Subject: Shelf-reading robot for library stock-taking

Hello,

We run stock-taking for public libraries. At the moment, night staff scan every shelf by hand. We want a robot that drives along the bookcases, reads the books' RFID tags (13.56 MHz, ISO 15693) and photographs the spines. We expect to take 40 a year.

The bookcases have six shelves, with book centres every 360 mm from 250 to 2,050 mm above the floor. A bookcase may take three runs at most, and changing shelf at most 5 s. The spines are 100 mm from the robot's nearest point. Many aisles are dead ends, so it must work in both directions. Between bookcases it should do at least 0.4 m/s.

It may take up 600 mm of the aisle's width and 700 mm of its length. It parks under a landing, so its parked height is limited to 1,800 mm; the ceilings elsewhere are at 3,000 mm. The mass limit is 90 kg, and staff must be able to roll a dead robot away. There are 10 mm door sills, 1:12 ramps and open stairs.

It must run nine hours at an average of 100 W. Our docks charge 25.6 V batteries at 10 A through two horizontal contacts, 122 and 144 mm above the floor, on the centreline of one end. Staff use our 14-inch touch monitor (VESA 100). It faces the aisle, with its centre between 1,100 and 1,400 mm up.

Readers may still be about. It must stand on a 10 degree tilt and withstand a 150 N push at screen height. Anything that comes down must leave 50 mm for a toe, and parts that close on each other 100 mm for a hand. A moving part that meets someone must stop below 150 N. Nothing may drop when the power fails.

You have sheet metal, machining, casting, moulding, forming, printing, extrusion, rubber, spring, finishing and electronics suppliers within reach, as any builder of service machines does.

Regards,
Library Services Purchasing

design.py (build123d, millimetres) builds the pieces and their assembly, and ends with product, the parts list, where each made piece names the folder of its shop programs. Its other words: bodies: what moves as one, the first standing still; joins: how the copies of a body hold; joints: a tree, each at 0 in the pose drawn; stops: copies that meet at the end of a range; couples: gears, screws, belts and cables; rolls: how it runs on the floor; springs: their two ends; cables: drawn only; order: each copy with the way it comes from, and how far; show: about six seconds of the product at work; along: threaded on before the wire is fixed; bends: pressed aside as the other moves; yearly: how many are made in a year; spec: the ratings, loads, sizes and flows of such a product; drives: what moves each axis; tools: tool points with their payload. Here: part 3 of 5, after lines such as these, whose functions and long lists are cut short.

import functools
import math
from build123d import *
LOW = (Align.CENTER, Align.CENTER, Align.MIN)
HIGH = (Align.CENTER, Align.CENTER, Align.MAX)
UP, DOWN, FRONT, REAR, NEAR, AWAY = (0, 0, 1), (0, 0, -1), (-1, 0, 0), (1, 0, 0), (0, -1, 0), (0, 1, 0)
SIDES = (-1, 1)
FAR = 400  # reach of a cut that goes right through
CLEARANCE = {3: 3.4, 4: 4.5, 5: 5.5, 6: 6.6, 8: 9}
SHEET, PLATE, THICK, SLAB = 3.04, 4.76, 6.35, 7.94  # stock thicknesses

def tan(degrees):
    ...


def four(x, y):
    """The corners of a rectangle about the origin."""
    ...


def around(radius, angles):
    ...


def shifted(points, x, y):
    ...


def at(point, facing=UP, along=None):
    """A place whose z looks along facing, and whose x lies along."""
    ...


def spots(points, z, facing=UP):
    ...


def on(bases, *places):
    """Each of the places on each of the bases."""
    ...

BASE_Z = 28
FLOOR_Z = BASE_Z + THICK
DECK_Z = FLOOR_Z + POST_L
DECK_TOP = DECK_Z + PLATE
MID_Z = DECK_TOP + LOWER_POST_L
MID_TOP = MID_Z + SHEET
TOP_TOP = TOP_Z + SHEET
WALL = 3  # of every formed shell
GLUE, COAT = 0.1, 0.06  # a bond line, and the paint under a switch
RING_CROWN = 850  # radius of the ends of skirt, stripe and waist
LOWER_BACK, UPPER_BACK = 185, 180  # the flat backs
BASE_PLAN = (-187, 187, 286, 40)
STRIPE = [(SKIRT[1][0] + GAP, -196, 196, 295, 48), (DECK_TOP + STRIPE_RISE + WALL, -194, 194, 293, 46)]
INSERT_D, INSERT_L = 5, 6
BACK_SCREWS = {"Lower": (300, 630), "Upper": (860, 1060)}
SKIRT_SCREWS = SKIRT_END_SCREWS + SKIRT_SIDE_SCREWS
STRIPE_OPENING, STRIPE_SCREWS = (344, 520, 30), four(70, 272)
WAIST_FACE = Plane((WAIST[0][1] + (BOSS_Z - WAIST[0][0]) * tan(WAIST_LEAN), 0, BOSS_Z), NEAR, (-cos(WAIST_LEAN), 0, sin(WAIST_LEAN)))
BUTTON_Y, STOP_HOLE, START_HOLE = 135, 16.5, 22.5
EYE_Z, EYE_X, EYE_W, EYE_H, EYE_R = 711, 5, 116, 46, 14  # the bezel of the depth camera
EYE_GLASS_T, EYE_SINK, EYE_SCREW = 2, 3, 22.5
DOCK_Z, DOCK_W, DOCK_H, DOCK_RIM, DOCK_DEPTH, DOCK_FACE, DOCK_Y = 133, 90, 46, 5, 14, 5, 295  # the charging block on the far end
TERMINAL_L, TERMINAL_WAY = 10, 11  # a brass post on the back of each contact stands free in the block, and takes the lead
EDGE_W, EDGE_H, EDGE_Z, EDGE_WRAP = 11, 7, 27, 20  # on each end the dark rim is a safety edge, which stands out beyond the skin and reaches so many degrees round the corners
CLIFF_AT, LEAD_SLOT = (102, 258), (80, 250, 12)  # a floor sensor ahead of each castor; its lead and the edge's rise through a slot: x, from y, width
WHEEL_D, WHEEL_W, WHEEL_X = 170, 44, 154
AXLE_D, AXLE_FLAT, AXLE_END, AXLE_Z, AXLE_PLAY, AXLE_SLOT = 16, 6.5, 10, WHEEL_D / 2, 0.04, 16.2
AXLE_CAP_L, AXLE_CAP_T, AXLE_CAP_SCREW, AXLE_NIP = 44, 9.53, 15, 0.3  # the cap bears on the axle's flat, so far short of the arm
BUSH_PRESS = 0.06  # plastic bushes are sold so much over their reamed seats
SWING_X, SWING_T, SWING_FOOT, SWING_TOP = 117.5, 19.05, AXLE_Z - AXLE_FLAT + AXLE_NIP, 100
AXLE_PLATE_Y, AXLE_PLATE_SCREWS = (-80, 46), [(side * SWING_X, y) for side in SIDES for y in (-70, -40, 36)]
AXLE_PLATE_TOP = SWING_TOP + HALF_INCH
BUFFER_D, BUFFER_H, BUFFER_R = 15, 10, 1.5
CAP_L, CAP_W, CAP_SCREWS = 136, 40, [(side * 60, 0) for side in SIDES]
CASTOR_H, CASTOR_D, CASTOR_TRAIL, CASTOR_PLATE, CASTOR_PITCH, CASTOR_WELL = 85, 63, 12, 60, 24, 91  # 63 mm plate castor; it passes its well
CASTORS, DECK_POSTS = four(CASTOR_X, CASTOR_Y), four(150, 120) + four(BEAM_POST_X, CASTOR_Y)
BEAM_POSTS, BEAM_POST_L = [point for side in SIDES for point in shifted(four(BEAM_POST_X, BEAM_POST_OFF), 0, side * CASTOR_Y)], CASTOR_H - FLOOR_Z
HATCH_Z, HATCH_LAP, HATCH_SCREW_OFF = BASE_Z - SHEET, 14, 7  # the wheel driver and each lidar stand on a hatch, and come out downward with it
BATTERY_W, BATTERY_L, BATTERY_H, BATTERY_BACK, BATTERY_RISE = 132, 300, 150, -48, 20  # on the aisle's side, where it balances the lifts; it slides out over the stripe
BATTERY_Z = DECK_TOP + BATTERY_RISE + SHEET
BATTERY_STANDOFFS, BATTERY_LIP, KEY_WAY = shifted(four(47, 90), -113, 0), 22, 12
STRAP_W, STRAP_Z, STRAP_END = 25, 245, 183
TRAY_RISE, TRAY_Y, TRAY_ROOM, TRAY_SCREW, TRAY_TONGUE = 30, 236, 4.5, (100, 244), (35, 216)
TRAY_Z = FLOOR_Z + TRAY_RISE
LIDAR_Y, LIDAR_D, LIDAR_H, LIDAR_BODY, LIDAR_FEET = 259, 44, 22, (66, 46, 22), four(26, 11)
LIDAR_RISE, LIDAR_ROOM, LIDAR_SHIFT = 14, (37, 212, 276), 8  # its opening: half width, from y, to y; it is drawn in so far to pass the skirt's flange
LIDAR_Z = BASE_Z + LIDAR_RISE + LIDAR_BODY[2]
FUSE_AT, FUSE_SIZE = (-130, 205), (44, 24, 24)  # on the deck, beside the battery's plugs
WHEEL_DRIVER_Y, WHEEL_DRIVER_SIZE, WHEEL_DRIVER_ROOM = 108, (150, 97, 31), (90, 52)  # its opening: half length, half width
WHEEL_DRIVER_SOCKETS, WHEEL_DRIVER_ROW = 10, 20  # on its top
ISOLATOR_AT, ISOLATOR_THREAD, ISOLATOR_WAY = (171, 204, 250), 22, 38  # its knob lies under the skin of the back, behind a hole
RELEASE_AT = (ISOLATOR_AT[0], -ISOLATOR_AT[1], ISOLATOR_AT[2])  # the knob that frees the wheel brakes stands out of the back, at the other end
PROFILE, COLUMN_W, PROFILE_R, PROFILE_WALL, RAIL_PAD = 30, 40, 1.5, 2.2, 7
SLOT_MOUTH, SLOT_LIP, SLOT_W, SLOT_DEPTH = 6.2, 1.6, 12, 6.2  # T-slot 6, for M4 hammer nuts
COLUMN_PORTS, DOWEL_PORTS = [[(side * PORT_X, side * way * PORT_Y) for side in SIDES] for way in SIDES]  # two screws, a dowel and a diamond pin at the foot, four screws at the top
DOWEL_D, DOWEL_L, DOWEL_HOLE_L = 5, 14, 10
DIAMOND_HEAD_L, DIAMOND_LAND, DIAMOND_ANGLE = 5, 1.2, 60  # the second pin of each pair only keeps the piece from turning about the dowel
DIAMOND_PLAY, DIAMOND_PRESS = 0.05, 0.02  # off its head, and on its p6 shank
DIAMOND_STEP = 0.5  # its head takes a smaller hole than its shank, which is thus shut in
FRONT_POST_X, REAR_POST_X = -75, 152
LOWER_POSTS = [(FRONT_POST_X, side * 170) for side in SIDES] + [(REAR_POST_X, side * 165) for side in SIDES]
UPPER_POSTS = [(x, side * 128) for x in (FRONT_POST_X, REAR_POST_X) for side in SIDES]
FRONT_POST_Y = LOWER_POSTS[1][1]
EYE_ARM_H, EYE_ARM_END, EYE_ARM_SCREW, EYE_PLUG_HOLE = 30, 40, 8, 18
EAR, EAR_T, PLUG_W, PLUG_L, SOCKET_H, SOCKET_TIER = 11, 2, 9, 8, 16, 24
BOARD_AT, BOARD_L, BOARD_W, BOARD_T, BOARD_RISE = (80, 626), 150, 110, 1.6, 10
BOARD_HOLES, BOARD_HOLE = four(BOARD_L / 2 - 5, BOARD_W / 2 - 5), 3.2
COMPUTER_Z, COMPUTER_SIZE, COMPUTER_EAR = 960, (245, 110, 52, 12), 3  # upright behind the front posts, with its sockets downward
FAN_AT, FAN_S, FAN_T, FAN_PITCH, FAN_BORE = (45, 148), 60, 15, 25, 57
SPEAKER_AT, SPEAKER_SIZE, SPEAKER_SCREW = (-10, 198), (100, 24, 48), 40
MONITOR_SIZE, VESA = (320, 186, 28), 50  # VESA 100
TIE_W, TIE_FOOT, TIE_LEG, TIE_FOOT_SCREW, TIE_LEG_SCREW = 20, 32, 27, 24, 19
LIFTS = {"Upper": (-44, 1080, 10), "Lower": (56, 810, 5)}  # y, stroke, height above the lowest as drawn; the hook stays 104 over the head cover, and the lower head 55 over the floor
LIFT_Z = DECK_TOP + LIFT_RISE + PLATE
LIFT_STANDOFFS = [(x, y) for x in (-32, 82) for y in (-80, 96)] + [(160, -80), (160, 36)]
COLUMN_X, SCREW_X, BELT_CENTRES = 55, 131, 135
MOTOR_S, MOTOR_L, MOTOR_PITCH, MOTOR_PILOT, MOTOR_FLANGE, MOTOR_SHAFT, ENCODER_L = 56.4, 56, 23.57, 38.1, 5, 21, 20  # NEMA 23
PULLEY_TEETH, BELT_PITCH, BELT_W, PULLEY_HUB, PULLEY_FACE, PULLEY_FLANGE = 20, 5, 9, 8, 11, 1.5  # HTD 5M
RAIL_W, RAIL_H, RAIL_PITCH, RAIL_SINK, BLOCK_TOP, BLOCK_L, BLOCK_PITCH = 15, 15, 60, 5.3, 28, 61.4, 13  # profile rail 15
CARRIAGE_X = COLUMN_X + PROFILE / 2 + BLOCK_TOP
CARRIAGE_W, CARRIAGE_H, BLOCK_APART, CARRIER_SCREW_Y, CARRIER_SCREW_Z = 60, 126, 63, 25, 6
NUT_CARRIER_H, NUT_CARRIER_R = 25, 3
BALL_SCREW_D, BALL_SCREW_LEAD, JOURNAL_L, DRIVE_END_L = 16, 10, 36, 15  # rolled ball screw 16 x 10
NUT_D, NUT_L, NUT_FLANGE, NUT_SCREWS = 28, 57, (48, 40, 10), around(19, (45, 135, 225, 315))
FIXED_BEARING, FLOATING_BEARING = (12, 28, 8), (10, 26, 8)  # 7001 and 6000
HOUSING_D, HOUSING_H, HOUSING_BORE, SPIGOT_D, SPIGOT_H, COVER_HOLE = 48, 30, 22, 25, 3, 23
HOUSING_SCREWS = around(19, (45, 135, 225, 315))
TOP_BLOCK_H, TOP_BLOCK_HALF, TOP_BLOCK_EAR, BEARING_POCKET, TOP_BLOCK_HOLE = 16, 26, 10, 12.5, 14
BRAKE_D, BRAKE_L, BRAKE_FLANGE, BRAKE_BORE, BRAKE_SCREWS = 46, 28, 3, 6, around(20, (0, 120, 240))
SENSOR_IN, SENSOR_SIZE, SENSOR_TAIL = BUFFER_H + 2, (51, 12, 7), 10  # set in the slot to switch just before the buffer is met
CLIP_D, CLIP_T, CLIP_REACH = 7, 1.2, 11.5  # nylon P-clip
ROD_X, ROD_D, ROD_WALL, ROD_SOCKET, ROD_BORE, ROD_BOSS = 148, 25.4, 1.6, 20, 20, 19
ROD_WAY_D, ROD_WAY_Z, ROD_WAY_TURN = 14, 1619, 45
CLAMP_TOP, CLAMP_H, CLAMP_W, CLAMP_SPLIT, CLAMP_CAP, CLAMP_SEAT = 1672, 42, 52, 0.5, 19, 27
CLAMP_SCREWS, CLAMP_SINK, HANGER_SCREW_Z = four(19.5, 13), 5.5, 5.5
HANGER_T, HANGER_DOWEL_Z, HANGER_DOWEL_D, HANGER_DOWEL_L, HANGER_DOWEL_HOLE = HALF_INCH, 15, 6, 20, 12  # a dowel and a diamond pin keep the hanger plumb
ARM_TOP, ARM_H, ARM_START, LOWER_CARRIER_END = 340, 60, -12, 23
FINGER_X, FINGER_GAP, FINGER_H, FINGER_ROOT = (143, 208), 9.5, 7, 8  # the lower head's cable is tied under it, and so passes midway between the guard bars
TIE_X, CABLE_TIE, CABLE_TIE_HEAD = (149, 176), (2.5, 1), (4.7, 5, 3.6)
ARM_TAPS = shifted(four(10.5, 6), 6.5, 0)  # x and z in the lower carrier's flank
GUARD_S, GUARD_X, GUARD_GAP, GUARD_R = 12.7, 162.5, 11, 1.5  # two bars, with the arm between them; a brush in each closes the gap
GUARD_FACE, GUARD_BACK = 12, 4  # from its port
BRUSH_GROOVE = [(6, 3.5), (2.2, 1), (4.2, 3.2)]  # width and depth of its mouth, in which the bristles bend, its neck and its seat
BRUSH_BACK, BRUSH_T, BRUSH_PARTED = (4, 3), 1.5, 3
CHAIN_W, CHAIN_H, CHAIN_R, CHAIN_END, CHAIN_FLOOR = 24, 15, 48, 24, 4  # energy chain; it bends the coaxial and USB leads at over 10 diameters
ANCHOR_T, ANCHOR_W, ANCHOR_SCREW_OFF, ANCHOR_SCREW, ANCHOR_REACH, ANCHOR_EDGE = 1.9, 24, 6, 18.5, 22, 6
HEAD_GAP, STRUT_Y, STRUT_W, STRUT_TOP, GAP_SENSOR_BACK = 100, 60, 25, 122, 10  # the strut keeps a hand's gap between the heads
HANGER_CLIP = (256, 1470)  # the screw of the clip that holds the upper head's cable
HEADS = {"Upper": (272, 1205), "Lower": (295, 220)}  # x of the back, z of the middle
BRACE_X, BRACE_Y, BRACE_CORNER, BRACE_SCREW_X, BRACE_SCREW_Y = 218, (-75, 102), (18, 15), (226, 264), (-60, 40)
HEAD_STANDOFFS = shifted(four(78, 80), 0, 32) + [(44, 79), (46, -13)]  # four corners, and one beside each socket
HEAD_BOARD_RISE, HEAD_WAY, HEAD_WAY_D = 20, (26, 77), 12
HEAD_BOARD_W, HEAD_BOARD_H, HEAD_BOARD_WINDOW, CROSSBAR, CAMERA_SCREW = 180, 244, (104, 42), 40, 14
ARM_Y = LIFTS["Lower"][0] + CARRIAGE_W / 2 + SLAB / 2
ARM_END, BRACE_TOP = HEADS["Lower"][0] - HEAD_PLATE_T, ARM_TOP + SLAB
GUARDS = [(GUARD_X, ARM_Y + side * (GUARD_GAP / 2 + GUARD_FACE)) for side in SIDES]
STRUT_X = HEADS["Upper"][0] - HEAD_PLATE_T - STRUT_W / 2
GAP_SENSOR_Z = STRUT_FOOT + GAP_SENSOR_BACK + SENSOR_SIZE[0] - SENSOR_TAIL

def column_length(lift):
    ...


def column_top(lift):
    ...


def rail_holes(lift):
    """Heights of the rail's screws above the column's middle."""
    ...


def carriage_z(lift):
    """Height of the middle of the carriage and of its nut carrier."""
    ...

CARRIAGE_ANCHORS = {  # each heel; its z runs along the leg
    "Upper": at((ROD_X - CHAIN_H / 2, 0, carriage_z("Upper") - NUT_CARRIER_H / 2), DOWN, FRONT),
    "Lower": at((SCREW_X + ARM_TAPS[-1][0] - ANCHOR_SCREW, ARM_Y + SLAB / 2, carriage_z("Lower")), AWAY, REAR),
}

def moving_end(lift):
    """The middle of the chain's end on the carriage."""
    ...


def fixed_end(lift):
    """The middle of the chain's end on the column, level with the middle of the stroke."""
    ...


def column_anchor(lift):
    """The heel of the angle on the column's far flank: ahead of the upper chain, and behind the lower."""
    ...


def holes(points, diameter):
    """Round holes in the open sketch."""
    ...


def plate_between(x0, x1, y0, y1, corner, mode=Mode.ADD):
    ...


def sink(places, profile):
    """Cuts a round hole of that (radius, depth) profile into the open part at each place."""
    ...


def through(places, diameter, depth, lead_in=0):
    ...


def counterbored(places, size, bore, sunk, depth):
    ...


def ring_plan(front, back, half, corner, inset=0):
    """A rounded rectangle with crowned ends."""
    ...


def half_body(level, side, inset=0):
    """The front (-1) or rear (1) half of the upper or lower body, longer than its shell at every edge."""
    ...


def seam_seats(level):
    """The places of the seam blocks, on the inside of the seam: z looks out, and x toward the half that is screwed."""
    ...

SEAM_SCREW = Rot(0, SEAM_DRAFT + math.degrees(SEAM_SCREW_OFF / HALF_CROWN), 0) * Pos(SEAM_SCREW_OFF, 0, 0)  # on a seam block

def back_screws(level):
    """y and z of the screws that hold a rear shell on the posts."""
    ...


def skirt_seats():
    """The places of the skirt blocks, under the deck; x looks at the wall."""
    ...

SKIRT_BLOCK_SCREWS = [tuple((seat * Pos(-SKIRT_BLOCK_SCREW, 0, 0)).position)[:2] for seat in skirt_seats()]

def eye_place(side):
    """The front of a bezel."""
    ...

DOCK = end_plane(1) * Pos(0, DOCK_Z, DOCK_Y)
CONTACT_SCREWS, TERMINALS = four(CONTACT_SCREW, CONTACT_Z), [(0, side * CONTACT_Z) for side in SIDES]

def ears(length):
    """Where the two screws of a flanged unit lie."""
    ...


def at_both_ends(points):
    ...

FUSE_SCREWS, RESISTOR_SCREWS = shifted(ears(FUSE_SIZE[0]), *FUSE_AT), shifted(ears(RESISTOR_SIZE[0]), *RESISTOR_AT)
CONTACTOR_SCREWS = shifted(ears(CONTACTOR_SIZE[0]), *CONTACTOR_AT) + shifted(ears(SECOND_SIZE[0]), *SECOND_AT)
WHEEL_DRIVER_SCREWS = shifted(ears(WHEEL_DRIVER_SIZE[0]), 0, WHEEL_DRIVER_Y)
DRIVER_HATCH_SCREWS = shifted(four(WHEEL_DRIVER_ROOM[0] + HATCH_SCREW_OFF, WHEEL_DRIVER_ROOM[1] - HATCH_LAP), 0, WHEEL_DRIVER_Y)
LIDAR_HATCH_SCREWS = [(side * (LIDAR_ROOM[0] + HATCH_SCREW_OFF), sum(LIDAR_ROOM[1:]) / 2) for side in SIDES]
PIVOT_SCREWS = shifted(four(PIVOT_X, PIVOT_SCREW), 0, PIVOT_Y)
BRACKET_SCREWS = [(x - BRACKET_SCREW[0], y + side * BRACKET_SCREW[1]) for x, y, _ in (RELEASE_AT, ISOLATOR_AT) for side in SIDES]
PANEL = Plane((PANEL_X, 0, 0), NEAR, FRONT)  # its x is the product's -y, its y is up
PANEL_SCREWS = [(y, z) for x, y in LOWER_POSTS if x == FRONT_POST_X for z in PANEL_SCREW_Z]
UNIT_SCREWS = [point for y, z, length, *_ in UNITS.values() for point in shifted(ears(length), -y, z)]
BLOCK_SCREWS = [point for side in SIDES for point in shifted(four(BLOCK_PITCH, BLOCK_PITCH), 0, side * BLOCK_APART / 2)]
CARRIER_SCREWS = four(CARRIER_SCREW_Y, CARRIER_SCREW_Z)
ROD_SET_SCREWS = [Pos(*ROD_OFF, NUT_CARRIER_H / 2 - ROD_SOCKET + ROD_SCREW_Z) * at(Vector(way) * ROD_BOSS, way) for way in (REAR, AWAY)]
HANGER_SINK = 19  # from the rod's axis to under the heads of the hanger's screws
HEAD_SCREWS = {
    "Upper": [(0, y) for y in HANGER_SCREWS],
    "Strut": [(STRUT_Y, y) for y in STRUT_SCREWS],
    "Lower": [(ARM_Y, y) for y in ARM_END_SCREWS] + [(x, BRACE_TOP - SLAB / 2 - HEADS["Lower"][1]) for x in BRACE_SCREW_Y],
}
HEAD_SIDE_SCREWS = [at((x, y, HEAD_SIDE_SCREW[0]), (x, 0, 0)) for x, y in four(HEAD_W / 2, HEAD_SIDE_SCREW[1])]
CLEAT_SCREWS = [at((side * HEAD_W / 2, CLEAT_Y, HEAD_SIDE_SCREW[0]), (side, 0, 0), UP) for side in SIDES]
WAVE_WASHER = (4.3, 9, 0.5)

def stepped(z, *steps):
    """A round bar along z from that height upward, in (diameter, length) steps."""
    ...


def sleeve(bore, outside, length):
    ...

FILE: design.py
def make_dowel(diameter=DOWEL_D, length=DOWEL_L):
    with BuildPart() as dowel:
        Cylinder(diameter / 2, length, align=LOW)
        chamfer(dowel.edges().filter_by(GeomType.CIRCLE), diameter / 10)
    return dowel.part


def make_diamond_pin(diameter=DOWEL_D, length=DOWEL_L, head=DIAMOND_HEAD_L):
    """Its head, from z = 0, bears on two lands along y, and is relieved along x, which points at the dowel."""
    r, half = (diameter - DIAMOND_STEP - DIAMOND_PLAY) / 2, DIAMOND_LAND / 2
    tip = math.sqrt(r ** 2 - half ** 2) + half / tan(DIAMOND_ANGLE / 2)
    waist = tip * tan(DIAMOND_ANGLE / 2)
    with BuildPart() as pin:
        Cylinder(r, head, align=LOW)
        chamfer(pin.edges().sort_by(Axis.Z)[0], diameter / 10)
        with BuildSketch():
            Polygon((waist, 0), (0, tip), (-waist, 0), (0, -tip), align=None)
        extrude(amount=head, mode=Mode.INTERSECT)
        with Locations((0, 0, head)):
            Cylinder((diameter + DIAMOND_PRESS) / 2, length - head, align=LOW)
        chamfer(pin.edges().sort_by(Axis.Z)[-1], diameter / 10)
    return pin.part


def make_insert():
    with BuildPart() as insert:
        Cylinder(INSERT_D / 2, INSERT_L, align=HIGH)
        Hole(2)
    return insert.part


HAMMER_W, HAMMER_L, HAMMER_T, HAMMER_NECK = 5.8, 10, 3.1, 1.3


def make_hammer_nut():
    """Turned and tight; the slot runs along x, and its lips lie on z = 0."""
    with BuildPart() as nut:
        Box(HAMMER_W, HAMMER_L, HAMMER_T, align=HIGH)
        chamfer(nut.edges().group_by(Axis.Z)[0].filter_by(Axis.X), 1)
        Box(HAMMER_W, HAMMER_W, HAMMER_NECK, align=LOW)
        Hole(2)
    return nut.part


def make_flanged_bush(bore, seat, length, flange):
    with BuildPart() as bush:
        add(stepped(flange[1] - length, (seat + BUSH_PRESS, length - flange[1]), flange))
        Hole(bore / 2)
    return bush.part


def make_grommet(hole, panel):
    with BuildPart() as grommet:
        add(stepped(-1.5, (hole + 1.5, 1.5), (hole, panel), (hole + 4, 1.5)))
        Hole(hole / 2 - 2)
    return grommet.part


def make_rod_grommet():
    """Bent to the rod's wall, as fitted; the rod's axis is z, and the cable leaves along x."""
    with BuildPart() as grommet:
        add(sleeve(ROD_D - 2 * ROD_WALL, ROD_D, 2 * ROD_WAY_D).moved(Pos(0, 0, -ROD_WAY_D)))
        with BuildSketch(Plane.YZ):
            Circle(ROD_WAY_D / 2)
        extrude(amount=ROD_D, mode=Mode.INTERSECT)
        for bore, lip in ((ROD_D, 2), (ROD_D - 2 * ROD_WALL - 3, 0.75)):
            add(sleeve(bore, bore + 3, 2 * ROD_WAY_D).moved(Pos(0, 0, -ROD_WAY_D)) & at((0, 0, 0), REAR) * stepped(0, (ROD_WAY_D + 2 * lip, ROD_D)))
        through([at((ROD_D, 0, 0), REAR)], ROD_WAY_D - 4, ROD_D)
    return grommet.part


def make_rod_plug():
    """Its ribs are 0.8 over the bore, and fold as they go in; drawn as fitted"""
    rib, core = (ROD_D - 2 * ROD_WALL + 0.06, 0.8), (ROD_D - 2 * ROD_WALL - 3, 2.2)
    with BuildPart() as plug:
        add(stepped(-11.2, core, *[rib, core] * 3, (ROD_D, 1.5)))
    return plug.part


BUFFER_STUD = 6


def make_buffer():
    with BuildPart() as buffer:
        add(stepped(-BUFFER_STUD, (4, BUFFER_STUD), (BUFFER_D, BUFFER_H)))
        fillet(buffer.edges().sort_by(Axis.Z)[-1], BUFFER_R)
    return buffer.part


def make_safety_edge():
    """A hollow rubber strip with contacts inside, bent to the base plate's far end; drawn solid"""
    _, back, half, corner = BASE_PLAN
    x = back - corner
    y = half - RING_CROWN + math.sqrt((RING_CROWN - corner) ** 2 - x ** 2)
    with BuildPart() as edge:
        with BuildSketch():
            add(ring_plan(*BASE_PLAN, -EDGE_W))
            add(ring_plan(*BASE_PLAN, -GLUE), mode=Mode.SUBTRACT)
            Polygon((-x, y), (x, y), (x + FAR * tan(EDGE_WRAP), y + FAR), (-x - FAR * tan(EDGE_WRAP), y + FAR), align=None, mode=Mode.INTERSECT)
        extrude(amount=EDGE_H)
        fillet([e for e in edge.edges().filter_by(GeomType.CIRCLE) if round(e.radius) - EDGE_W in (corner, RING_CROWN)], 3)
    return edge.part


def make_brush():
    """Lies in a guard bar's groove and reaches the middle of the gap. Where the arm stands, its bristles are bent aside and left out"""
    length, seat = column_length("Lower"), GUARD_FACE - sum(depth for _, depth in BRUSH_GROOVE[:2])
    with BuildPart() as brush:
        with BuildSketch():
            with Locations((0, seat)):
                Rectangle(*BRUSH_BACK, align=(Align.CENTER, Align.MAX))
                Rectangle(BRUSH_T, GUARD_FACE + GUARD_GAP / 2 - seat, align=(Align.CENTER, Align.MIN))
        extrude(amount=length)
        with Locations((0, GUARD_FACE + (GUARD_GAP - SLAB) / 2, ARM_TOP - ARM_H - BRUSH_PARTED - LIFT_Z)):
            Box(GUARD_S, SLAB, ARM_H + FINGER_GAP + FINGER_H + 2 * BRUSH_PARTED, align=(Align.CENTER, Align.MIN, Align.MIN), mode=Mode.SUBTRACT)
    return brush.part


def make_cable_tie():
    """Round the arm's finger, whose underside lies on z = 0, and the cable under it; its tail is cut off."""
    width, strap = CABLE_TIE
    with BuildPart() as tie:
        with BuildSketch(Plane.YZ):
            for grow, mode in ((strap, Mode.ADD), (0, Mode.SUBTRACT)):
                with Locations((0, SLAB / 2 - CLIP_D)):
                    Circle(SLAB / 2 + grow, mode=mode)
                    Rectangle(SLAB + 2 * grow, FINGER_H + CLIP_D - SLAB / 2 + grow, align=(Align.CENTER, Align.MIN), mode=mode)
        extrude(amount=width / 2, both=True)
        with Locations((0, 0, FINGER_H)):
            Box(*CABLE_TIE_HEAD, align=LOW)
    return tie.part


# ---------------------------------------------------------------- hub motor: its axis is z, its middle at z = 0, its axle toward -z
HUB_D, HUB_W, STATOR_D, STATOR_W, AXLE_COLLAR, HUB_BRAKE_D = 136, 40, 120, 28, 22, 72
AXLE_SHOULDER, AXLE_SEAT = WHEEL_X - SWING_X - SWING_T / 2, SWING_T + 0.3
RELEASE_LUG, RELEASE_LUG_D, RELEASE_LUG_L = (14, 27.5), 8, 10  # where the brake's release cable goes in, beside the axle's cap


def make_hub_stator():
    """The brake's housing stands out of the hub on the axle's side."""
    end = -AXLE_SHOULDER - AXLE_SEAT - AXLE_END
    with BuildPart() as stator:
        add(stepped(end, (AXLE_D - AXLE_PLAY, AXLE_END + AXLE_SEAT), (AXLE_COLLAR, 2), (HUB_BRAKE_D, AXLE_SHOULDER - 2 - STATOR_W / 2), (STATOR_D, STATOR_W)))
        with Locations((AXLE_FLAT, 0, -AXLE_SHOULDER)):
            Box(AXLE_D, AXLE_D, AXLE_SEAT, align=(Align.MIN, Align.CENTER, Align.MAX), mode=Mode.SUBTRACT)
        with Locations((*RELEASE_LUG, 2 - AXLE_SHOULDER)):
            Cylinder(RELEASE_LUG_D / 2, RELEASE_LUG_L, align=HIGH)
    return stator.part


def make_hub_rotor():
    with BuildPart() as rotor:
        Cylinder(HUB_D / 2, HUB_W)
        chamfer(rotor.edges().filter_by(GeomType.CIRCLE), 1.5)
        add(stepped(-HUB_W / 2, (HUB_BRAKE_D + 0.1, (HUB_W - STATOR_W) / 2 - 0.1), (STATOR_D + 1, STATOR_W + 0.2)), mode=Mode.SUBTRACT)
    return rotor.part


def make_tyre():
    with BuildPart() as tyre:
        Cylinder(WHEEL_D / 2, WHEEL_W)
        fillet(tyre.edges().filter_by(GeomType.CIRCLE), 9)
        Hole(HUB_D / 2)
    return tyre.part


# ---------------------------------------------------------------- castor: it hangs from z = 0 and trails toward -x
CASTOR_T, CASTOR_RACE, CASTOR_RACE_H, CASTOR_W, CASTOR_HUB, CASTOR_AXLE, KING_PIN = 2, 40, 8, 22, 25, 6, 8
CASTOR_AXIS = at((-CASTOR_TRAIL, 0, CASTOR_D / 2 - CASTOR_H), AWAY)


def make_castor_plate():
    with BuildPart() as plate:
        with BuildSketch():
            RectangleRounded(CASTOR_PLATE, CASTOR_PLATE, 5)
            holes(four(CASTOR_PITCH, CASTOR_PITCH), 6.2)
        extrude(amount=-CASTOR_T)
        add(stepped(-CASTOR_RACE_H - 3 * CASTOR_T - 0.1, (KING_PIN + 4, CASTOR_T), (KING_PIN, CASTOR_T + CASTOR_RACE_H / 2 + 0.2), (0.9 * CASTOR_RACE, CASTOR_RACE_H / 2 - 0.1)))
    return plate.part


def make_castor_fork():
    top = -CASTOR_T - CASTOR_RACE_H
    with BuildPart() as fork:
        with BuildSketch(Plane.YZ):
            with Locations((0, top - CASTOR_H)):
                RectangleRounded(CASTOR_HUB + 2 * CASTOR_T, 2 * CASTOR_H, 5)
                RectangleRounded(CASTOR_HUB, 2 * (CASTOR_H - CASTOR_T), 5 - CASTOR_T, mode=Mode.SUBTRACT)
        extrude(amount=CASTOR_D, both=True)
        with BuildSketch(Plane.XZ):
            with Locations((-CASTOR_TRAIL, CASTOR_D / 2 - CASTOR_H)):
                Circle(1.3 * CASTOR_AXLE)
            with Locations((0, top - CASTOR_RACE_H / 2)):
                Rectangle(CASTOR_RACE, CASTOR_RACE_H)
            make_hull()
        extrude(amount=CASTOR_D, both=True, mode=Mode.INTERSECT)
        add(stepped(top, (CASTOR_RACE, CASTOR_RACE_H / 2)))
        through([(0, 0, 0)], KING_PIN + 0.2, CASTOR_T - top)
        with Locations(CASTOR_AXIS):
            add(stepped(-CASTOR_HUB / 2 - CASTOR_T - 4, (10, 4), (CASTOR_AXLE, CASTOR_HUB + 2 * CASTOR_T), (10, 4)))
    return fork.part


def make_castor_wheel():
    with BuildPart() as wheel:
        with Locations(CASTOR_AXIS):
            Cylinder(CASTOR_D / 2, CASTOR_W)
            fillet(wheel.edges().filter_by(GeomType.CIRCLE), 3)
            Cylinder(7.5, CASTOR_HUB - 0.4)
            Hole(CASTOR_AXLE / 2 + 0.1)
    return wheel.part


# ---------------------------------------------------------------- lift parts
BLOCK_W, BLOCK_GAP, BLOCK_THREAD, BLOCK_STEEL = 34, 4.3, 5, 39.4
STUB_L, KEY_SIZE, CIRCLIP_GROOVE = 16, (2, 2, 8), (9.6, 1.1)
FLOATING_Z, FLOATING_L, FLOATING_PRESS = 1, 11, 0.01  # the top journal (m5), from the top of the column
BRAKE_HUB, BRAKE_HUB_L, BRAKE_DISC = 10.5, 8, (33, 4)
KEY_Z = TOP_BLOCK_H + BRAKE_FLANGE
PULLEY_Z = HOUSING_H - JOURNAL_L  # top of both hubs, from the top of the lift plate
PULLEY_R, BELT_LAND, BELT_BACK, TOOTH_W, TOOTH_H = PULLEY_TEETH * BELT_PITCH / math.tau, 0.57, 1.17, 3.05, 2.16
PULLEY_HUB_D, PULLEY_FLANGE_D, MOTOR_SHAFT_D, DRIVE_END_D, SHAFT_FLAT = 23, 36, 8, 10, 0.5
MOTOR_PLUGS = [(0, side * 8) for side in SIDES]


def rail_section(play=0):
    half = [(RAIL_W / 2, 0), (RAIL_W / 2, 6.8), (5.5, 8.7), (5.5, 10.2), (RAIL_W / 2, 12), (RAIL_W / 2, RAIL_H)]
    with BuildSketch() as section:
        Polygon(*half, *[(-x, z) for x, z in half[::-1]], align=None)
        if play:
            offset(amount=play, kind=Kind.INTERSECTION)
    return section.sketch


def rail_length(lift):
    return column_length(lift) - 6


def make_rail(lift):
    with BuildPart() as rail:
        with BuildSketch(Plane.XZ):
            add(rail_section())
        extrude(amount=rail_length(lift) / 2, both=True)
        counterbored([(0, y, RAIL_H) for y in rail_holes(lift)], 4, 7.5, RAIL_SINK, RAIL_H)
    return rail.part


def make_rail_block():
    with BuildPart() as block:
        with Locations((0, 0, BLOCK_GAP)):
            Box(BLOCK_W, BLOCK_STEEL, BLOCK_TOP - BLOCK_GAP, align=LOW)
            Box(BLOCK_W - 1, BLOCK_L, BLOCK_TOP - BLOCK_GAP - 1, align=LOW)
        with BuildSketch(Plane.XZ):
            add(rail_section(0.05))
        extrude(amount=BLOCK_L, both=True, mode=Mode.SUBTRACT)
        through(spots(four(BLOCK_PITCH, BLOCK_PITCH), BLOCK_TOP), 4, BLOCK_THREAD)
    return block.part


def thread_length(lift):
    return column_length(lift) - HOUSING_H + FLOATING_Z


def make_ball_screw(lift):
    """Its shoulder lies on z = 0. The ends are machined to order: a flat for the pulley, a groove, and a keyed stub for the brake."""
    top, groove = thread_length(lift) - FLOATING_Z, FLOATING_BEARING[2] + CIRCLIP_GROOVE[1]
    journal = FLOATING_BEARING[0]
    with BuildPart() as screw:
        add(stepped(-JOURNAL_L - DRIVE_END_L, (DRIVE_END_D, DRIVE_END_L), (FIXED_BEARING[0], JOURNAL_L), (BALL_SCREW_D, thread_length(lift)), (journal + FLOATING_PRESS, FLOATING_BEARING[2]), CIRCLIP_GROOVE, (journal, FLOATING_L - groove), (BRAKE_BORE, STUB_L)))
        with Locations((DRIVE_END_D / 2 - SHAFT_FLAT, 0, -JOURNAL_L)):
            Box(DRIVE_END_D, DRIVE_END_D, DRIVE_END_L, align=(Align.MIN, Align.CENTER, Align.MAX), mode=Mode.SUBTRACT)
        with Locations((BRAKE_BORE / 2 - 0.2, 0, top + KEY_Z)):
            Box(*KEY_SIZE, align=LOW, mode=Mode.SUBTRACT)
    return screw.part


def make_key():
    with BuildPart() as key:
        with BuildSketch(Plane.YZ):
            with Locations((0, KEY_SIZE[2] / 2)):
                SlotOverall(KEY_SIZE[2], KEY_SIZE[1], rotation=90)
        extrude(amount=KEY_SIZE[0] / 2, both=True)
    return key.part


def make_circlip():
    with BuildPart() as clip:
        with BuildSketch():
            with Locations((-0.4, 0)):
                Circle(6.2)
            with Locations((6.3, 0)):
                RectangleRounded(3.6, 7, 1.5)
            Circle(CIRCLIP_GROOVE[0] / 2, mode=Mode.SUBTRACT)
            Rectangle(10, 0.8, align=(Align.MIN, Align.CENTER), mode=Mode.SUBTRACT)
        extrude(amount=1)
    return clip.part


def make_ball_nut():
    """The flange's seat lies on z = 0, and its flats face along x."""
    diameter, flats, thickness = NUT_FLANGE
    with BuildPart() as nut:
        with BuildSketch():
            Circle(diameter / 2)
            Rectangle(flats, diameter, mode=Mode.INTERSECT)
            holes(NUT_SCREWS + around(19, (90, 270)), CLEARANCE[5])
        extrude(amount=-thickness)
        Cylinder(NUT_D / 2, NUT_L - thickness, align=LOW)
        Hole(BALL_SCREW_D / 2)
    return nut.part


def make_ring(bearing, outer):
    bore, outside, width = bearing
    section = 0.32 * (outside - bore)
    if not outer:
        return sleeve(bore, bore + section, width)
    with BuildPart() as part:
        add(sleeve(bore + section + 0.2, outside, width))
        through([at((0, 0, 0), DOWN), at((0, 0, width))], outside - section, 0.3)  # the seals lie back
    return part.part


def make_brake():
    with BuildPart() as brake:
        Cylinder(BRAKE_D / 2, BRAKE_L, align=LOW)
        chamfer(brake.edges().sort_by(Axis.Z)[-1], 0.5)
        Hole(BRAKE_HUB / 2 + 0.5)
        through([(0, 0, BRAKE_FLANGE + BRAKE_DISC[1] - 0.9)], BRAKE_DISC[0] + 1, BRAKE_DISC[1] - 0.9)
        through(spots(BRAKE_SCREWS, BRAKE_L), 3.2, BRAKE_L)
    return brake.part


def make_brake_disc():
    with BuildPart() as disc:
        add(stepped(BRAKE_FLANGE, BRAKE_DISC, (BRAKE_HUB, BRAKE_HUB_L - BRAKE_DISC[1])))
        Hole(BRAKE_BORE / 2)
        Box(BRAKE_BORE / 2 + 1, KEY_SIZE[1], 2 * BRAKE_L, align=(Align.MIN, Align.CENTER, Align.CENTER), mode=Mode.SUBTRACT)
    return disc.part


def make_lift_motor():
    """NEMA 23 flange on z = 0, shaft downward; the encoder and both plugs are on top."""
    with BuildPart() as motor:
        with BuildSketch():
            RectangleRounded(MOTOR_S, MOTOR_S, 4)
            holes(four(MOTOR_PITCH, MOTOR_PITCH), 5.1)
        extrude(amount=MOTOR_FLANGE)
        with BuildSketch(Plane.XY.offset(MOTOR_FLANGE)):
            Rectangle(MOTOR_S, MOTOR_S)
            with Locations(*four(MOTOR_S / 2, MOTOR_S / 2)):
                RectangleRounded(19, 19, 4.8, mode=Mode.SUBTRACT)
        extrude(amount=MOTOR_L + ENCODER_L - MOTOR_FLANGE)
        Cylinder(MOTOR_PILOT / 2, 1.6, align=HIGH)
        with Locations(*spots(MOTOR_PLUGS, MOTOR_L + ENCODER_L)):
            Box(PLUG_W, PLUG_W, PLUG_L, align=LOW)
        add(stepped(-2, (MOTOR_SHAFT_D + 0.1, 6.9), (30.2, MOTOR_L - 9.8)), mode=Mode.SUBTRACT)
    return motor.part


def make_lift_rotor():
    with BuildPart() as rotor:
        add(stepped(-MOTOR_SHAFT, (MOTOR_SHAFT_D, MOTOR_SHAFT + 5), (30, MOTOR_L - 10)))
        with Locations((MOTOR_SHAFT_D / 2 - SHAFT_FLAT, 0, PULLEY_Z)):
            Box(MOTOR_SHAFT_D, MOTOR_SHAFT_D, MOTOR_SHAFT, align=(Align.MIN, Align.CENTER, Align.MAX), mode=Mode.SUBTRACT)
    return rotor.part


def make_pulley(bore):
    """The hub's end lies on z = 0, the teeth below it."""
    outside = PULLEY_R - BELT_LAND
    with BuildPart() as pulley:
        with BuildSketch(Plane.XY.offset(-PULLEY_HUB - PULLEY_FLANGE)):
            Circle(outside)
            with PolarLocations(outside, PULLEY_TEETH):
                SlotOverall(2 * TOOTH_H, TOOTH_W, mode=Mode.SUBTRACT)
        extrude(amount=-PULLEY_FACE)
        add(stepped(-PULLEY_HUB - PULLEY_FLANGE, (PULLEY_FLANGE_D, PULLEY_FLANGE), (PULLEY_HUB_D, PULLEY_HUB)))
        add(stepped(-PULLEY_HUB - PULLEY_FACE - 2 * PULLEY_FLANGE, (PULLEY_FLANGE_D, PULLEY_FLANGE)))
        Hole(bore / 2)
        through([at((PULLEY_HUB_D / 2, 0, -PULLEY_HUB / 2), REAR)], 4, PULLEY_HUB_D / 2)
    return pulley.part


def make_belt():
    """Round pulleys at x = 0 and x = BELT_CENTRES."""
    land = PULLEY_R - BELT_LAND
    teeth = [(k * BELT_PITCH, side * land) for k in range(1, BELT_CENTRES // BELT_PITCH) for side in SIDES]
    for x, start in ((BELT_CENTRES, -90), (0, 90)):
        teeth += shifted(around(land, [start + k * 360 / PULLEY_TEETH for k in range(PULLEY_TEETH // 2 + 1)]), x, 0)
    with BuildPart() as belt:
        with BuildSketch():
            with Locations((BELT_CENTRES / 2, 0)):
                SlotCenterToCenter(BELT_CENTRES, 2 * (PULLEY_R + BELT_BACK))
                SlotCenterToCenter(BELT_CENTRES, 2 * land, mode=Mode.SUBTRACT)
            with Locations(*teeth):
                Circle(TOOTH_W / 2 - 0.1)
        extrude(amount=BELT_W / 2, both=True)
    return belt.part


def make_limit_sensor():
    """A flat sensor, with its lead toward -x."""
    with BuildPart() as sensor:
        with BuildSketch():
            plate_between(-SENSOR_TAIL, SENSOR_SIZE[0] - SENSOR_TAIL, -SENSOR_SIZE[1] / 2, SENSOR_SIZE[1] / 2, 1)
            holes([(0, 0)], CLEARANCE[4])
        extrude(amount=SENSOR_SIZE[2])
    return sensor.part


def make_chain_end():
    """An end bracket of an energy chain, with a nut in its floor toward -x. The links between the ends are drawn among the cables"""
    with BuildPart() as end:
        Box(CHAIN_H, CHAIN_W, CHAIN_END)
        with Locations((CHAIN_FLOOR - CHAIN_H / 2, 0, 0)):
            Box(CHAIN_H - CHAIN_FLOOR - 2, CHAIN_W - 6, CHAIN_END, align=(Align.MIN, Align.CENTER, Align.CENTER), mode=Mode.SUBTRACT)
        through([at((-CHAIN_H / 2, 0, 0), FRONT)], 4, CHAIN_FLOOR)
    return end.part


def make_clip():
    """Its screw is the z axis; the cable runs along y."""
    with BuildPart() as clip:
        with BuildSketch(Plane.XZ):
            with Locations((-CLIP_REACH, 0)):
                Rectangle(CLIP_REACH + 5, 2 * CLIP_T, align=Align.MIN)
            with Locations((-CLIP_REACH, CLIP_D / 2 + CLIP_T)):
                Circle(CLIP_D / 2 + CLIP_T)
                Circle(CLIP_D / 2, mode=Mode.SUBTRACT)
        extrude(amount=5, both=True)
        Hole(2.2)
    return clip.part


# ---------------------------------------------------------------- electrics
BATTERY_PLUGS = [(-142, 330), (-165, 310), (-165, 290), (-105, 330), (-105, 300)]  # x and z on the far end: plus, two for charging, minus, data
BATTERY_X, BATTERY_GRIP = BATTERY_BACK - BATTERY_W / 2, (16, 110, 26)
FUSE_STUDS, ISOLATOR_STUDS, ISOLATOR_DEPTH = (-12, 12), (-8, 8), 38
SENSOR_BODY = (90, 25, 25)
CAMERA_BODY, LENS = (36, 24, 10), (20, 14)
STOP_SIZE, START_SIZE = (16, 20, 5, 28, 4), (22, 25, 2.2, 30, 3)  # thread, collar, its height, depth, travel
STOP_HEAD = (30, 14)
RELEASE_DEPTH, RELEASE_STEM, RELEASE_KNOB, RELEASE_PULL = 45, (10, 21), (30, 10), 15  # stem and knob: diameter, length
RELEASE_OUTLETS = [(0, -6), (0, 6), (-6, 0)]  # a cable to each brake, and the switch's lead


def socket_row(length, count):
    return [(k - (count - 1) / 2) * length / (count + 1) for k in range(count)]


def socket_places(length, count):
    """Along a unit, and above its foot; those that find no room in the row make a second one."""
    first = min(count, int(length // (PLUG_W + 0.4)) - 1)
    return [(x, SOCKET_H + tier * SOCKET_TIER) for tier, n in enumerate((first, count - first)) for x in socket_row(length, n)]


WHEEL_DRIVER_PLUGS = [(x, WHEEL_DRIVER_ROW) for x in socket_row(WHEEL_DRIVER_SIZE[0], WHEEL_DRIVER_SOCKETS)]


def plugs(places, size=(PLUG_W, PLUG_W, PLUG_L)):
    with Locations(*places):
        Box(*size, align=LOW)

def make_unit(length, width, height, sockets=0, plug=(PLUG_W, PLUG_W, PLUG_L), ear=EAR_T, top=()):
    """A ribbed case with two ears, and plugged sockets toward -y or on its top."""
    with BuildPart() as unit:
        Box(length, width, height, align=LOW)
        chamfer(unit.edges().filter_by(Axis.Z), 1.5)
        with Locations(*spots([(x, 0) for x in socket_row(length, length // 12)], height)):
            Box(4, width, 4, align=HIGH, mode=Mode.SUBTRACT)
        with BuildSketch():
            RectangleRounded(length + 2 * EAR, min(width, 30) - 4, 3)
            holes(ears(length), CLEARANCE[4])
        extrude(amount=ear)
        if sockets:
            plugs([at((x, -width / 2, z), NEAR, REAR) for x, z in socket_places(length, sockets)], plug)
        if top:
            plugs([(x, y, height) for x, y in top])
    return unit.part


def make_fuse_holder():
    return make_unit(*FUSE_SIZE, top=[(x, 0) for x in FUSE_STUDS])


def make_battery():
    """It has a grip in its front, and five keyed plugs on its far end."""
    with BuildPart() as battery:
        Box(BATTERY_W, BATTERY_L, BATTERY_H, align=LOW)
        fillet(battery.edges().filter_by(Axis.Y), 4)
        with Locations((-BATTERY_W / 2, 0, 0.7 * BATTERY_H)):
            Box(*BATTERY_GRIP, align=(Align.MIN, Align.CENTER, Align.CENTER), mode=Mode.SUBTRACT)
        plugs([at((x - BATTERY_X, BATTERY_L / 2, z - BATTERY_Z), AWAY) for x, z in BATTERY_PLUGS])
    return battery.part


def make_switch(thread, collar, height, depth, travel):
    """The barrel of a panel switch, whose collar lies on z = 0."""
    with BuildPart() as switch:
        add(stepped(-depth, (thread - 2, depth - 12), (thread, 12), (collar, height)))
        chamfer(switch.edges().sort_by(Axis.Z)[-1], 0.8)
        through([(0, 0, height)], 0.75 * thread + 0.1, travel + 6)
    return switch.part


def make_plunger(thread, collar, height, depth, travel, head=None):
    with BuildPart() as plunger:
        add(stepped(height - 6, (0.75 * thread, 6 + (2 * travel if head else 0.3)), *([head] if head else [])))
        fillet(plunger.edges().sort_by(Axis.Z)[-1], head[1] / 2 if head else 0.3)
    return plunger.part


def make_isolator():
    with BuildPart() as isolator:
        add(stepped(-ISOLATOR_DEPTH, (ISOLATOR_THREAD, ISOLATOR_DEPTH), (30, 2)))
        with Locations((0, 0, 2)):
            Box(6, 26, 10, align=LOW)
        with Locations(*spots([(0, y) for y in ISOLATOR_STUDS], -ISOLATOR_DEPTH)):
            Cylinder(2.5, PLUG_L, align=HIGH)
    return isolator.part


def make_release():
    """The barrel of the brake release, whose collar lies on z = 0."""
    with BuildPart() as barrel:
        add(stepped(-RELEASE_DEPTH, (ISOLATOR_THREAD - 2, RELEASE_DEPTH - 12), (ISOLATOR_THREAD, 12), (28, 3)))
        through([(0, 0, 3)], RELEASE_STEM[0] + 0.1, 2 * RELEASE_PULL + 3)
    return barrel.part


def make_release_knob():
    """Is pulled, and turned a quarter to stay out."""
    with BuildPart() as knob:
        add(stepped(-2 * RELEASE_PULL, (RELEASE_STEM[0], 2 * RELEASE_PULL + RELEASE_STEM[1]), RELEASE_KNOB))
        fillet([e for e in knob.edges().filter_by(GeomType.CIRCLE) if e.radius > RELEASE_STEM[0]], 3)
    return knob.part


def make_lidar():
    """The top of its body lies on z = 0, with its head above and its plug toward -y."""
    with BuildPart() as lidar:
        Box(*LIDAR_BODY, align=HIGH)
        fillet(lidar.edges().filter_by(Axis.Z), 8)
        Cylinder(LIDAR_D / 2, LIDAR_H, align=LOW)
        fillet(lidar.edges().sort_by(Axis.Z)[-1], 2)
        plugs([at((0, -LIDAR_BODY[1] / 2, -LIDAR_BODY[2] / 2), NEAR)])
        through(spots(LIDAR_FEET, -LIDAR_BODY[2], DOWN), 3, 7)
    return lidar.part


def make_depth_camera():
    with BuildPart() as camera:
        with BuildSketch():
            SlotOverall(*SENSOR_BODY[:2])
        extrude(amount=SENSOR_BODY[2])
        through(spots([(x, 0) for x in (-30, -12, 20, 32)], SENSOR_BODY[2]), 9, 1)
        through(spots([(side * EYE_SCREW, 0) for side in SIDES], 0, DOWN), 3, 4.5)
        plugs([at((0, 0, 0), DOWN)])
    return camera.part


def make_head_camera():
    with BuildPart() as camera:
        Box(*CAMERA_BODY, align=LOW)
        add(stepped(CAMERA_BODY[2], LENS))
        through([(0, 0, CAMERA_BODY[2] + LENS[1])], LENS[0] - 5, 1.5)
        through(spots([(side * CAMERA_SCREW, 0) for side in SIDES], 0, DOWN), 3, 6)
    return camera.part


def make_speaker():
    """Hangs from z = 0 and sounds toward +y."""
    with BuildPart() as speaker:
        Box(*SPEAKER_SIZE, align=HIGH)
        sink([at((x, SPEAKER_SIZE[1] / 2, -SPEAKER_SIZE[2] / 2 - 2), AWAY) for x in (-22, 22)], [(18, 0), (6, 5)])
        through([(side * SPEAKER_SCREW, 0, 0) for side in SIDES], 4, 6)
    return speaker.part


def make_fan():
    with BuildPart() as fan:
        with BuildSketch():
            RectangleRounded(FAN_S, FAN_S, 5)
            holes([(0, 0)], FAN_BORE)
            holes(four(FAN_PITCH, FAN_PITCH), 4.3)
            Circle(14.5)
            with PolarLocations(FAN_S / 2 - 8.5, 7):
                Rectangle(16, 3)
        extrude(amount=-FAN_T)
    return fan.part


MONITOR_PLUG = (-8, 0)


def make_monitor():
    with BuildPart() as monitor:
        Box(*MONITOR_SIZE, align=LOW)
        fillet(monitor.edges().filter_by(Axis.Z), 3)
        through(spots(four(VESA, VESA), 0, DOWN), 4, 7)
        plugs(spots([MONITOR_PLUG], 0, DOWN))
    return monitor.part


# ================================================================ places
WHEELS = [at((side * WHEEL_X, 0, AXLE_Z), (side, 0, 0), DOWN) for side in SIDES]
SWING_ARMS = [at((side * SWING_X, 0, 0), REAR, AWAY) for side in SIDES]
AXLE_CAPS = [Pos(side * SWING_X, 0, AXLE_Z - AXLE_FLAT - AXLE_CAP_T) for side in SIDES]
CASTOR_SEATS = [at((x, y, CASTOR_H), UP, AWAY) for x, y in CASTORS]
ENDS = [Rot(0, 0, 180), Rot(0, 0, 0)]  # near, far
CLIFF_SENSORS = [at((x, y, BASE_Z), DOWN, (x, 0, 0)) for x, y in four(*CLIFF_AT)]
LIDAR_FOOT_SEATS = on(ENDS, *spots(shifted(LIDAR_FEET, 0, LIDAR_Y), LIDAR_Z - LIDAR_BODY[2], DOWN))
GUARD_SEATS = [at((x, y, LIFT_Z), UP, (ARM_Y - y, 0, 0)) for x, y in GUARDS]
EYES = [eye_place(side) for side in SIDES]
EYE_ARMS = [at((0, side * (FRONT_POST_Y + PROFILE / 2), EYE_Z), (0, side, 0), REAR) for side in SIDES]
FEET = [Pos(SCREW_X, LIFTS[lift][0], LIFT_Z) for lift in LIFTS]
TOPS = [Pos(SCREW_X, LIFTS[lift][0], column_top(lift)) for lift in LIFTS]
CARRIAGES = [Pos(SCREW_X, LIFTS[lift][0], carriage_z(lift)) for lift in LIFTS]
MOTORS = on(FEET, Pos(-BELT_CENTRES, 0, 0))
CARRIAGE_PLATES = on(CARRIAGES, at((CARRIAGE_X - SCREW_X, 0, 0), REAR, AWAY))
RAILS = [at((COLUMN_X + PROFILE / 2, LIFTS[lift][0], LIFT_Z + column_length(lift) / 2), REAR, AWAY) for lift in LIFTS]
PORTS = shifted(COLUMN_PORTS, COLUMN_X - SCREW_X, 0)
DOWELS = shifted(DOWEL_PORTS, COLUMN_X - SCREW_X, 0)
CLAMP = Pos(ROD_X, 0, CLAMP_TOP - CLAMP_H / 2)
HEAD_BACKS = [at((x, 0, z), REAR, AWAY) for x, z in HEADS.values()]
HEAD_BOARDS = on(HEAD_BACKS, Pos(0, 0, WALL + HEAD_BOARD_RISE))
BUTTONS = [WAIST_FACE * Pos(side * BUTTON_Y, 0, COAT) for side in (1, -1)]  # stop, start
ISOLATOR, RELEASE = at(ISOLATOR_AT, REAR, UP), at(RELEASE_AT, REAR, UP)
STRAP = at((FRONT_POST_X - PROFILE / 2, 0, STRAP_Z), FRONT, AWAY)
SKIRT_SEATS = skirt_seats()
COLUMN_ANCHORS = [at(column_anchor(lift), AWAY, REAR) for lift in LIFTS]
FIXED_ENDS, MOVING_ENDS = [[Pos(end(lift)) * Rot(0, 0, turn) for lift, turn in zip(LIFTS, (0, 180))] for end in (fixed_end, moving_end)]
CHAIN_SCREW = at((-CHAIN_H / 2 - ANCHOR_T, 0, 0), FRONT)
GAP_SENSOR = at((STRUT_X - STRUT_W / 2, STRUT_Y, GAP_SENSOR_Z), FRONT, DOWN)
COMPUTER = at((FRONT_POST_X + PROFILE / 2, 0, COMPUTER_Z), REAR, AWAY)
SEAM_SEATS = seam_seats("Lower") + seam_seats("Upper")
BOARD = PANEL * Pos(-BOARD_AT[0], BOARD_AT[1], BOARD_RISE)


def flank(lift, side, z):
    """On the slot in the near (-1) or far (1) flank of a column; z looks out, and x toward the rail."""
    return at((COLUMN_X, LIFTS[lift][0] + side * COLUMN_W / 2, z), (0, side, 0), REAR)


def seam_screw(level, seat):
    place = Plane(seat * SEAM_SCREW)
    skin = half_body(level, 1 if level == "Upper" else -1)
    return at(skin.find_intersection_points(Axis(place.origin + place.z_dir * 10, -place.z_dir))[0][0], place.z_dir)


OUTER = dict(zip(LIFTS, SIDES))  # the flank of each column that looks away from the other
SENSORS = [flank(lift, OUTER[lift], z) for lift in LIFTS for z in (LIFT_Z + SENSOR_IN, column_top(lift) - SENSOR_IN)]
TIE_SLOTS = [flank(lift, OUTER[lift], z + TIE_LEG_SCREW) for lift in LIFTS for z in (MID_TOP, TOP_TOP)]
ANCHOR_SLOTS = [flank(lift, 1, fixed_end(lift).Z + side * ANCHOR_SCREW_OFF) for lift in LIFTS for side in SIDES]
HEAD_CLIP = at((HANGER_CLIP[0], HANGER_T / 2, HANGER_CLIP[1]), AWAY, REAR)
PANEL_SLOTS = [at((FRONT_POST_X - PROFILE / 2, y, z), FRONT, AWAY) for y, z in PANEL_SCREWS]
STRAP_SLOTS = on([STRAP], *[Pos(side * FRONT_POST_Y, 0) for side in SIDES])
EYE_SLOTS = on(EYE_ARMS, *[Pos(FRONT_POST_X, side * EYE_ARM_SCREW) for side in SIDES])
COMPUTER_SLOTS = on([COMPUTER], *spots(ears(COMPUTER_SIZE[0]), 0))
BACK_SLOTS = {level: [at((REAR_POST_X + PROFILE / 2, y, z), REAR, AWAY) for y, z in back_screws(level)] for level in BACK_SCREWS}
BACK_SPACER = {"Lower": LOWER_BACK - WALL - REAR_POST_X - PROFILE // 2, "Upper": UPPER_BACK - WALL - REAR_POST_X - PROFILE // 2}
IN_SLOT = Pos(0, 0, -SLOT_LIP) * Rot(0, 0, 90)

SCREWS = {  # size, and the place of each
    "Post screw": ("ISO7380 M6x16", spots(DECK_POSTS, BASE_Z, DOWN)),
    "Deck screw": ("ISO7380 M6x16", spots(DECK_POSTS, DECK_TOP)),
    "Beam post screw": ("ISO7380 M6x16", spots(BEAM_POSTS, BASE_Z, DOWN)),
    "Beam screw": ("ISO7380 M6x16", spots(BEAM_POSTS, CASTOR_H + THICK)),
    "Pivot screw": ("ISO7380 M6x16", spots(PIVOT_SCREWS, BASE_Z, DOWN)),
    "Axle plate screw": ("ISO7380 M6x25", spots(AXLE_PLATE_SCREWS, AXLE_PLATE_TOP)),
    "Axle screw": ("ISO7380 M6x20", on(AXLE_CAPS, *[at((0, side * AXLE_CAP_SCREW, 0), DOWN) for side in SIDES])),
    "Spring seat screw": ("ISO7380 M5x16", spots(CAP_SCREWS, SWING_TOP - PLATE, DOWN)),
    "Spring cap screw": ("ISO4017 M5x45", spots(CAP_SCREWS, DECK_TOP + PLATE)),
    "Castor screw": ("ISO7380 M6x10", on(CASTOR_SEATS, *spots(four(CASTOR_PITCH, CASTOR_PITCH), -CASTOR_T, DOWN))),
    "Driver hatch screw": ("ISO7380 M4x8", spots(DRIVER_HATCH_SCREWS, HATCH_Z, DOWN)),
    "Lidar hatch screw": ("ISO7380 M4x8", spots(at_both_ends(LIDAR_HATCH_SCREWS), HATCH_Z, DOWN)),
    "Cliff sensor screw": ("ISO7380 M4x12", on(CLIFF_SENSORS, Pos(0, 0, SENSOR_SIZE[2]))),
    "Strap screw": ("ISO7380 M4x8", on(STRAP_SLOTS, Pos(0, 0, SHEET))),
    "Battery tray screw": ("ISO10642 M4x8", spots(BATTERY_STANDOFFS, BATTERY_Z)),
    "Wheel driver screw": ("ISO7380 M4x6", spots(WHEEL_DRIVER_SCREWS, BASE_Z + EAR_T)),
    "Contactor screw": ("ISO7380 M4x8", spots(CONTACTOR_SCREWS, DECK_TOP + EAR_T)),
    "Resistor screw": ("ISO7380 M4x8", spots(RESISTOR_SCREWS, DECK_TOP + EAR_T)),
    "Bracket screw": ("ISO7380 M4x8", spots(BRACKET_SCREWS, DECK_TOP + SHEET)),
    "Skirt block screw": ("ISO7380 M4x10", spots(SKIRT_BLOCK_SCREWS, DECK_TOP)),
    "Fuse screw": ("ISO7380 M4x8", spots(FUSE_SCREWS, DECK_TOP + EAR_T)),
    "Skirt screw": ("ISO7380 M4x8", spots(SKIRT_SCREWS, FLOOR_Z + WALL)),
    "Tray screw": ("ISO7380 M4x8", spots(four(*TRAY_SCREW), TRAY_Z + SHEET)),
    "Lidar screw": ("ISO7380 M3x8", on(LIDAR_FOOT_SEATS, Pos(0, 0, LIDAR_RISE + SHEET))),
    "Contact screw": ("ISO4762 M4x10", on([DOCK], *spots(CONTACT_SCREWS, -DOCK_FACE - WAVE_WASHER[2], DOWN))),
    "Terminal screw": ("ISO4762 M4x6", on([DOCK], *spots(TERMINALS, -TERMINAL_L - WAVE_WASHER[2], DOWN))),
    "Stripe screw": ("ISO7380 M4x8", spots(STRIPE_SCREWS, STRIPE[1][0])),
    "Lower post screw": ("ISO7380 M8x20", spots(LOWER_POSTS, DECK_Z, DOWN)),
    "Mid deck screw": ("ISO7380 M8x20", spots(LOWER_POSTS, MID_TOP)),
    "Upper post screw": ("ISO7380 M8x20", spots(UPPER_POSTS, MID_Z, DOWN) + spots(UPPER_POSTS, TOP_TOP)),
    "Lift plate screw": ("ISO4762 M5x10", spots(LIFT_STANDOFFS, LIFT_Z)),
    "Column screw": ("ISO4762 M5x16", on(FEET, *spots(PORTS, -PLATE, DOWN))),
    "Upper rail screw": ("ISO4762 M4x16", on(RAILS[:1], *[Pos(0, y, RAIL_H - RAIL_SINK) for y in rail_holes("Upper")])),
    "Lower rail screw": ("ISO4762 M4x16", on(RAILS[1:], *[Pos(0, y, RAIL_H - RAIL_SINK) for y in rail_holes("Lower")])),
    "Block screw": ("ISO10642 M4x12", on(CARRIAGE_PLATES, *spots(BLOCK_SCREWS, SLAB))),
    "Carrier screw": ("ISO4762 M5x18", on(CARRIAGE_PLATES, *spots(CARRIER_SCREWS, 0, DOWN))),
    "Ball nut screw": ("ISO4762 M5x20", on(CARRIAGES, *spots(NUT_SCREWS, -NUT_CARRIER_H / 2 - NUT_FLANGE[2], DOWN))),
    "Housing screw": ("ISO4762 M4x40", on(FEET, *spots(HOUSING_SCREWS, -PLATE, DOWN))),
    "Motor screw": ("ISO4762 M5x16", on(MOTORS, *spots(four(MOTOR_PITCH, MOTOR_PITCH), MOTOR_FLANGE))),
    "Motor pulley screw": ("ISO4026 M4x8", on(MOTORS, at((MOTOR_SHAFT_D / 2 - SHAFT_FLAT + 8, 0, PULLEY_Z - PULLEY_HUB / 2), REAR))),
    "Screw pulley screw": ("ISO4026 M4x6", on(FEET, at((DRIVE_END_D / 2 - SHAFT_FLAT + 6, 0, PULLEY_Z - PULLEY_HUB / 2), REAR))),
    "Top block screw": ("ISO4762 M5x25", on(TOPS, *spots(PORTS + DOWELS, TOP_BLOCK_H))),
    "Brake screw": ("ISO4762 M3x35", on(TOPS, *spots(BRAKE_SCREWS, TOP_BLOCK_H + BRAKE_L))),
    "Sensor screw": ("ISO7380 M4x12", on(SENSORS, Pos(0, 0, SENSOR_SIZE[2]))),
    "Anchor slot screw": ("ISO7380 M4x6", on(ANCHOR_SLOTS, Pos(0, 0, ANCHOR_T))),
    "Upper anchor screw": ("ISO7380 M4x8", on([CARRIAGE_ANCHORS["Upper"]], *[Pos(ANCHOR_SCREW, side * ANCHOR_SCREW_OFF, ANCHOR_T) for side in SIDES])),
    "Lower anchor screw": ("ISO7380 M4x18", on([CARRIAGE_ANCHORS["Lower"]], *[Pos(ANCHOR_SCREW, side * ANCHOR_SCREW_OFF, ANCHOR_T) for side in SIDES])),
    "Fixed end screw": ("ISO7380 M4x6", on(FIXED_ENDS, CHAIN_SCREW)),
    "Moving end screw": ("ISO7380 M4x6", on(MOVING_ENDS, CHAIN_SCREW)),
    "Guard foot screw": ("ISO4762 M4x16", spots(GUARDS, LIFT_Z - PLATE, DOWN)),
    "Guard top screw": ("ISO4762 M4x25", spots(GUARDS, column_top("Lower") + TOP_BLOCK_H)),
    "Gap sensor screw": ("ISO7380 M4x12", on([GAP_SENSOR], Pos(0, 0, SENSOR_SIZE[2]))),
    "Head clip screw": ("ISO7380 M4x8", on([HEAD_CLIP], Pos(0, 0, 2 * CLIP_T))),
    "Rod key screw": ("ISO4026 M6x8", on(CARRIAGES[:1], ROD_SET_SCREWS[0])),
    "Rod screw": ("ISO4026 M6x6", on(CARRIAGES[:1], ROD_SET_SCREWS[1] * Pos(0, 0, ROD_D / 2 + 6 - ROD_BOSS))),
    "Arm screw": ("ISO10642 M4x16", on(CARRIAGES[1:], *[at((x, CARRIAGE_W / 2 + SLAB, z), AWAY) for x, z in ARM_TAPS[:2]])),
    "Clamp screw": ("ISO4762 M5x25", on([CLAMP], *[at((CLAMP_SINK - CLAMP_CAP, y, z), FRONT) for y, z in CLAMP_SCREWS])),
    "Hanger screw": ("ISO4762 M4x20", on([CLAMP], *[at((HANGER_SINK, 0, side * HANGER_SCREW_Z), FRONT) for side in SIDES])),
    "Upper head screw": ("ISO10642 M4x16", on(HEAD_BACKS[:1], *spots(HEAD_SCREWS["Upper"], 0))),
    "Lower head screw": ("ISO10642 M4x16", on(HEAD_BACKS[1:], *spots(HEAD_SCREWS["Lower"], 0))),
    "Strut screw": ("ISO10642 M4x16", on(HEAD_BACKS[:1], *spots(HEAD_SCREWS["Strut"], 0))),
    "Brace screw": ("ISO10642 M4x16", [Pos(x, ARM_Y, BRACE_TOP) for x in BRACE_SCREW_X]),
    "Antenna screw": ("ISO7380 M3x6", on(HEAD_BOARDS, *spots(HEAD_STANDOFFS, BOARD_T))),
    "Head camera screw": ("ISO7380 M3x6", on(HEAD_BOARDS, *[at((side * CAMERA_SCREW, 0, 0), DOWN) for side in SIDES])),
    "Cap screw": ("TAPPING 2.9x9.5", on(HEAD_BACKS, *HEAD_SIDE_SCREWS)),
    "Cleat screw": ("TAPPING 2.9x9.5", on(HEAD_BACKS, *CLEAT_SCREWS)),
    "Unit screw": ("ISO7380 M4x8", on([PANEL.location], *spots(UNIT_SCREWS, EAR_T))),
    "Board screw": ("ISO7380 M3x6", on([BOARD], *spots(BOARD_HOLES, BOARD_T))),
    "Panel screw": ("ISO7380 M4x10", on(PANEL_SLOTS, Pos(0, 0, PLATE))),
    "Computer screw": ("ISO7380 M4x8", on(COMPUTER_SLOTS, Pos(0, 0, COMPUTER_EAR))),
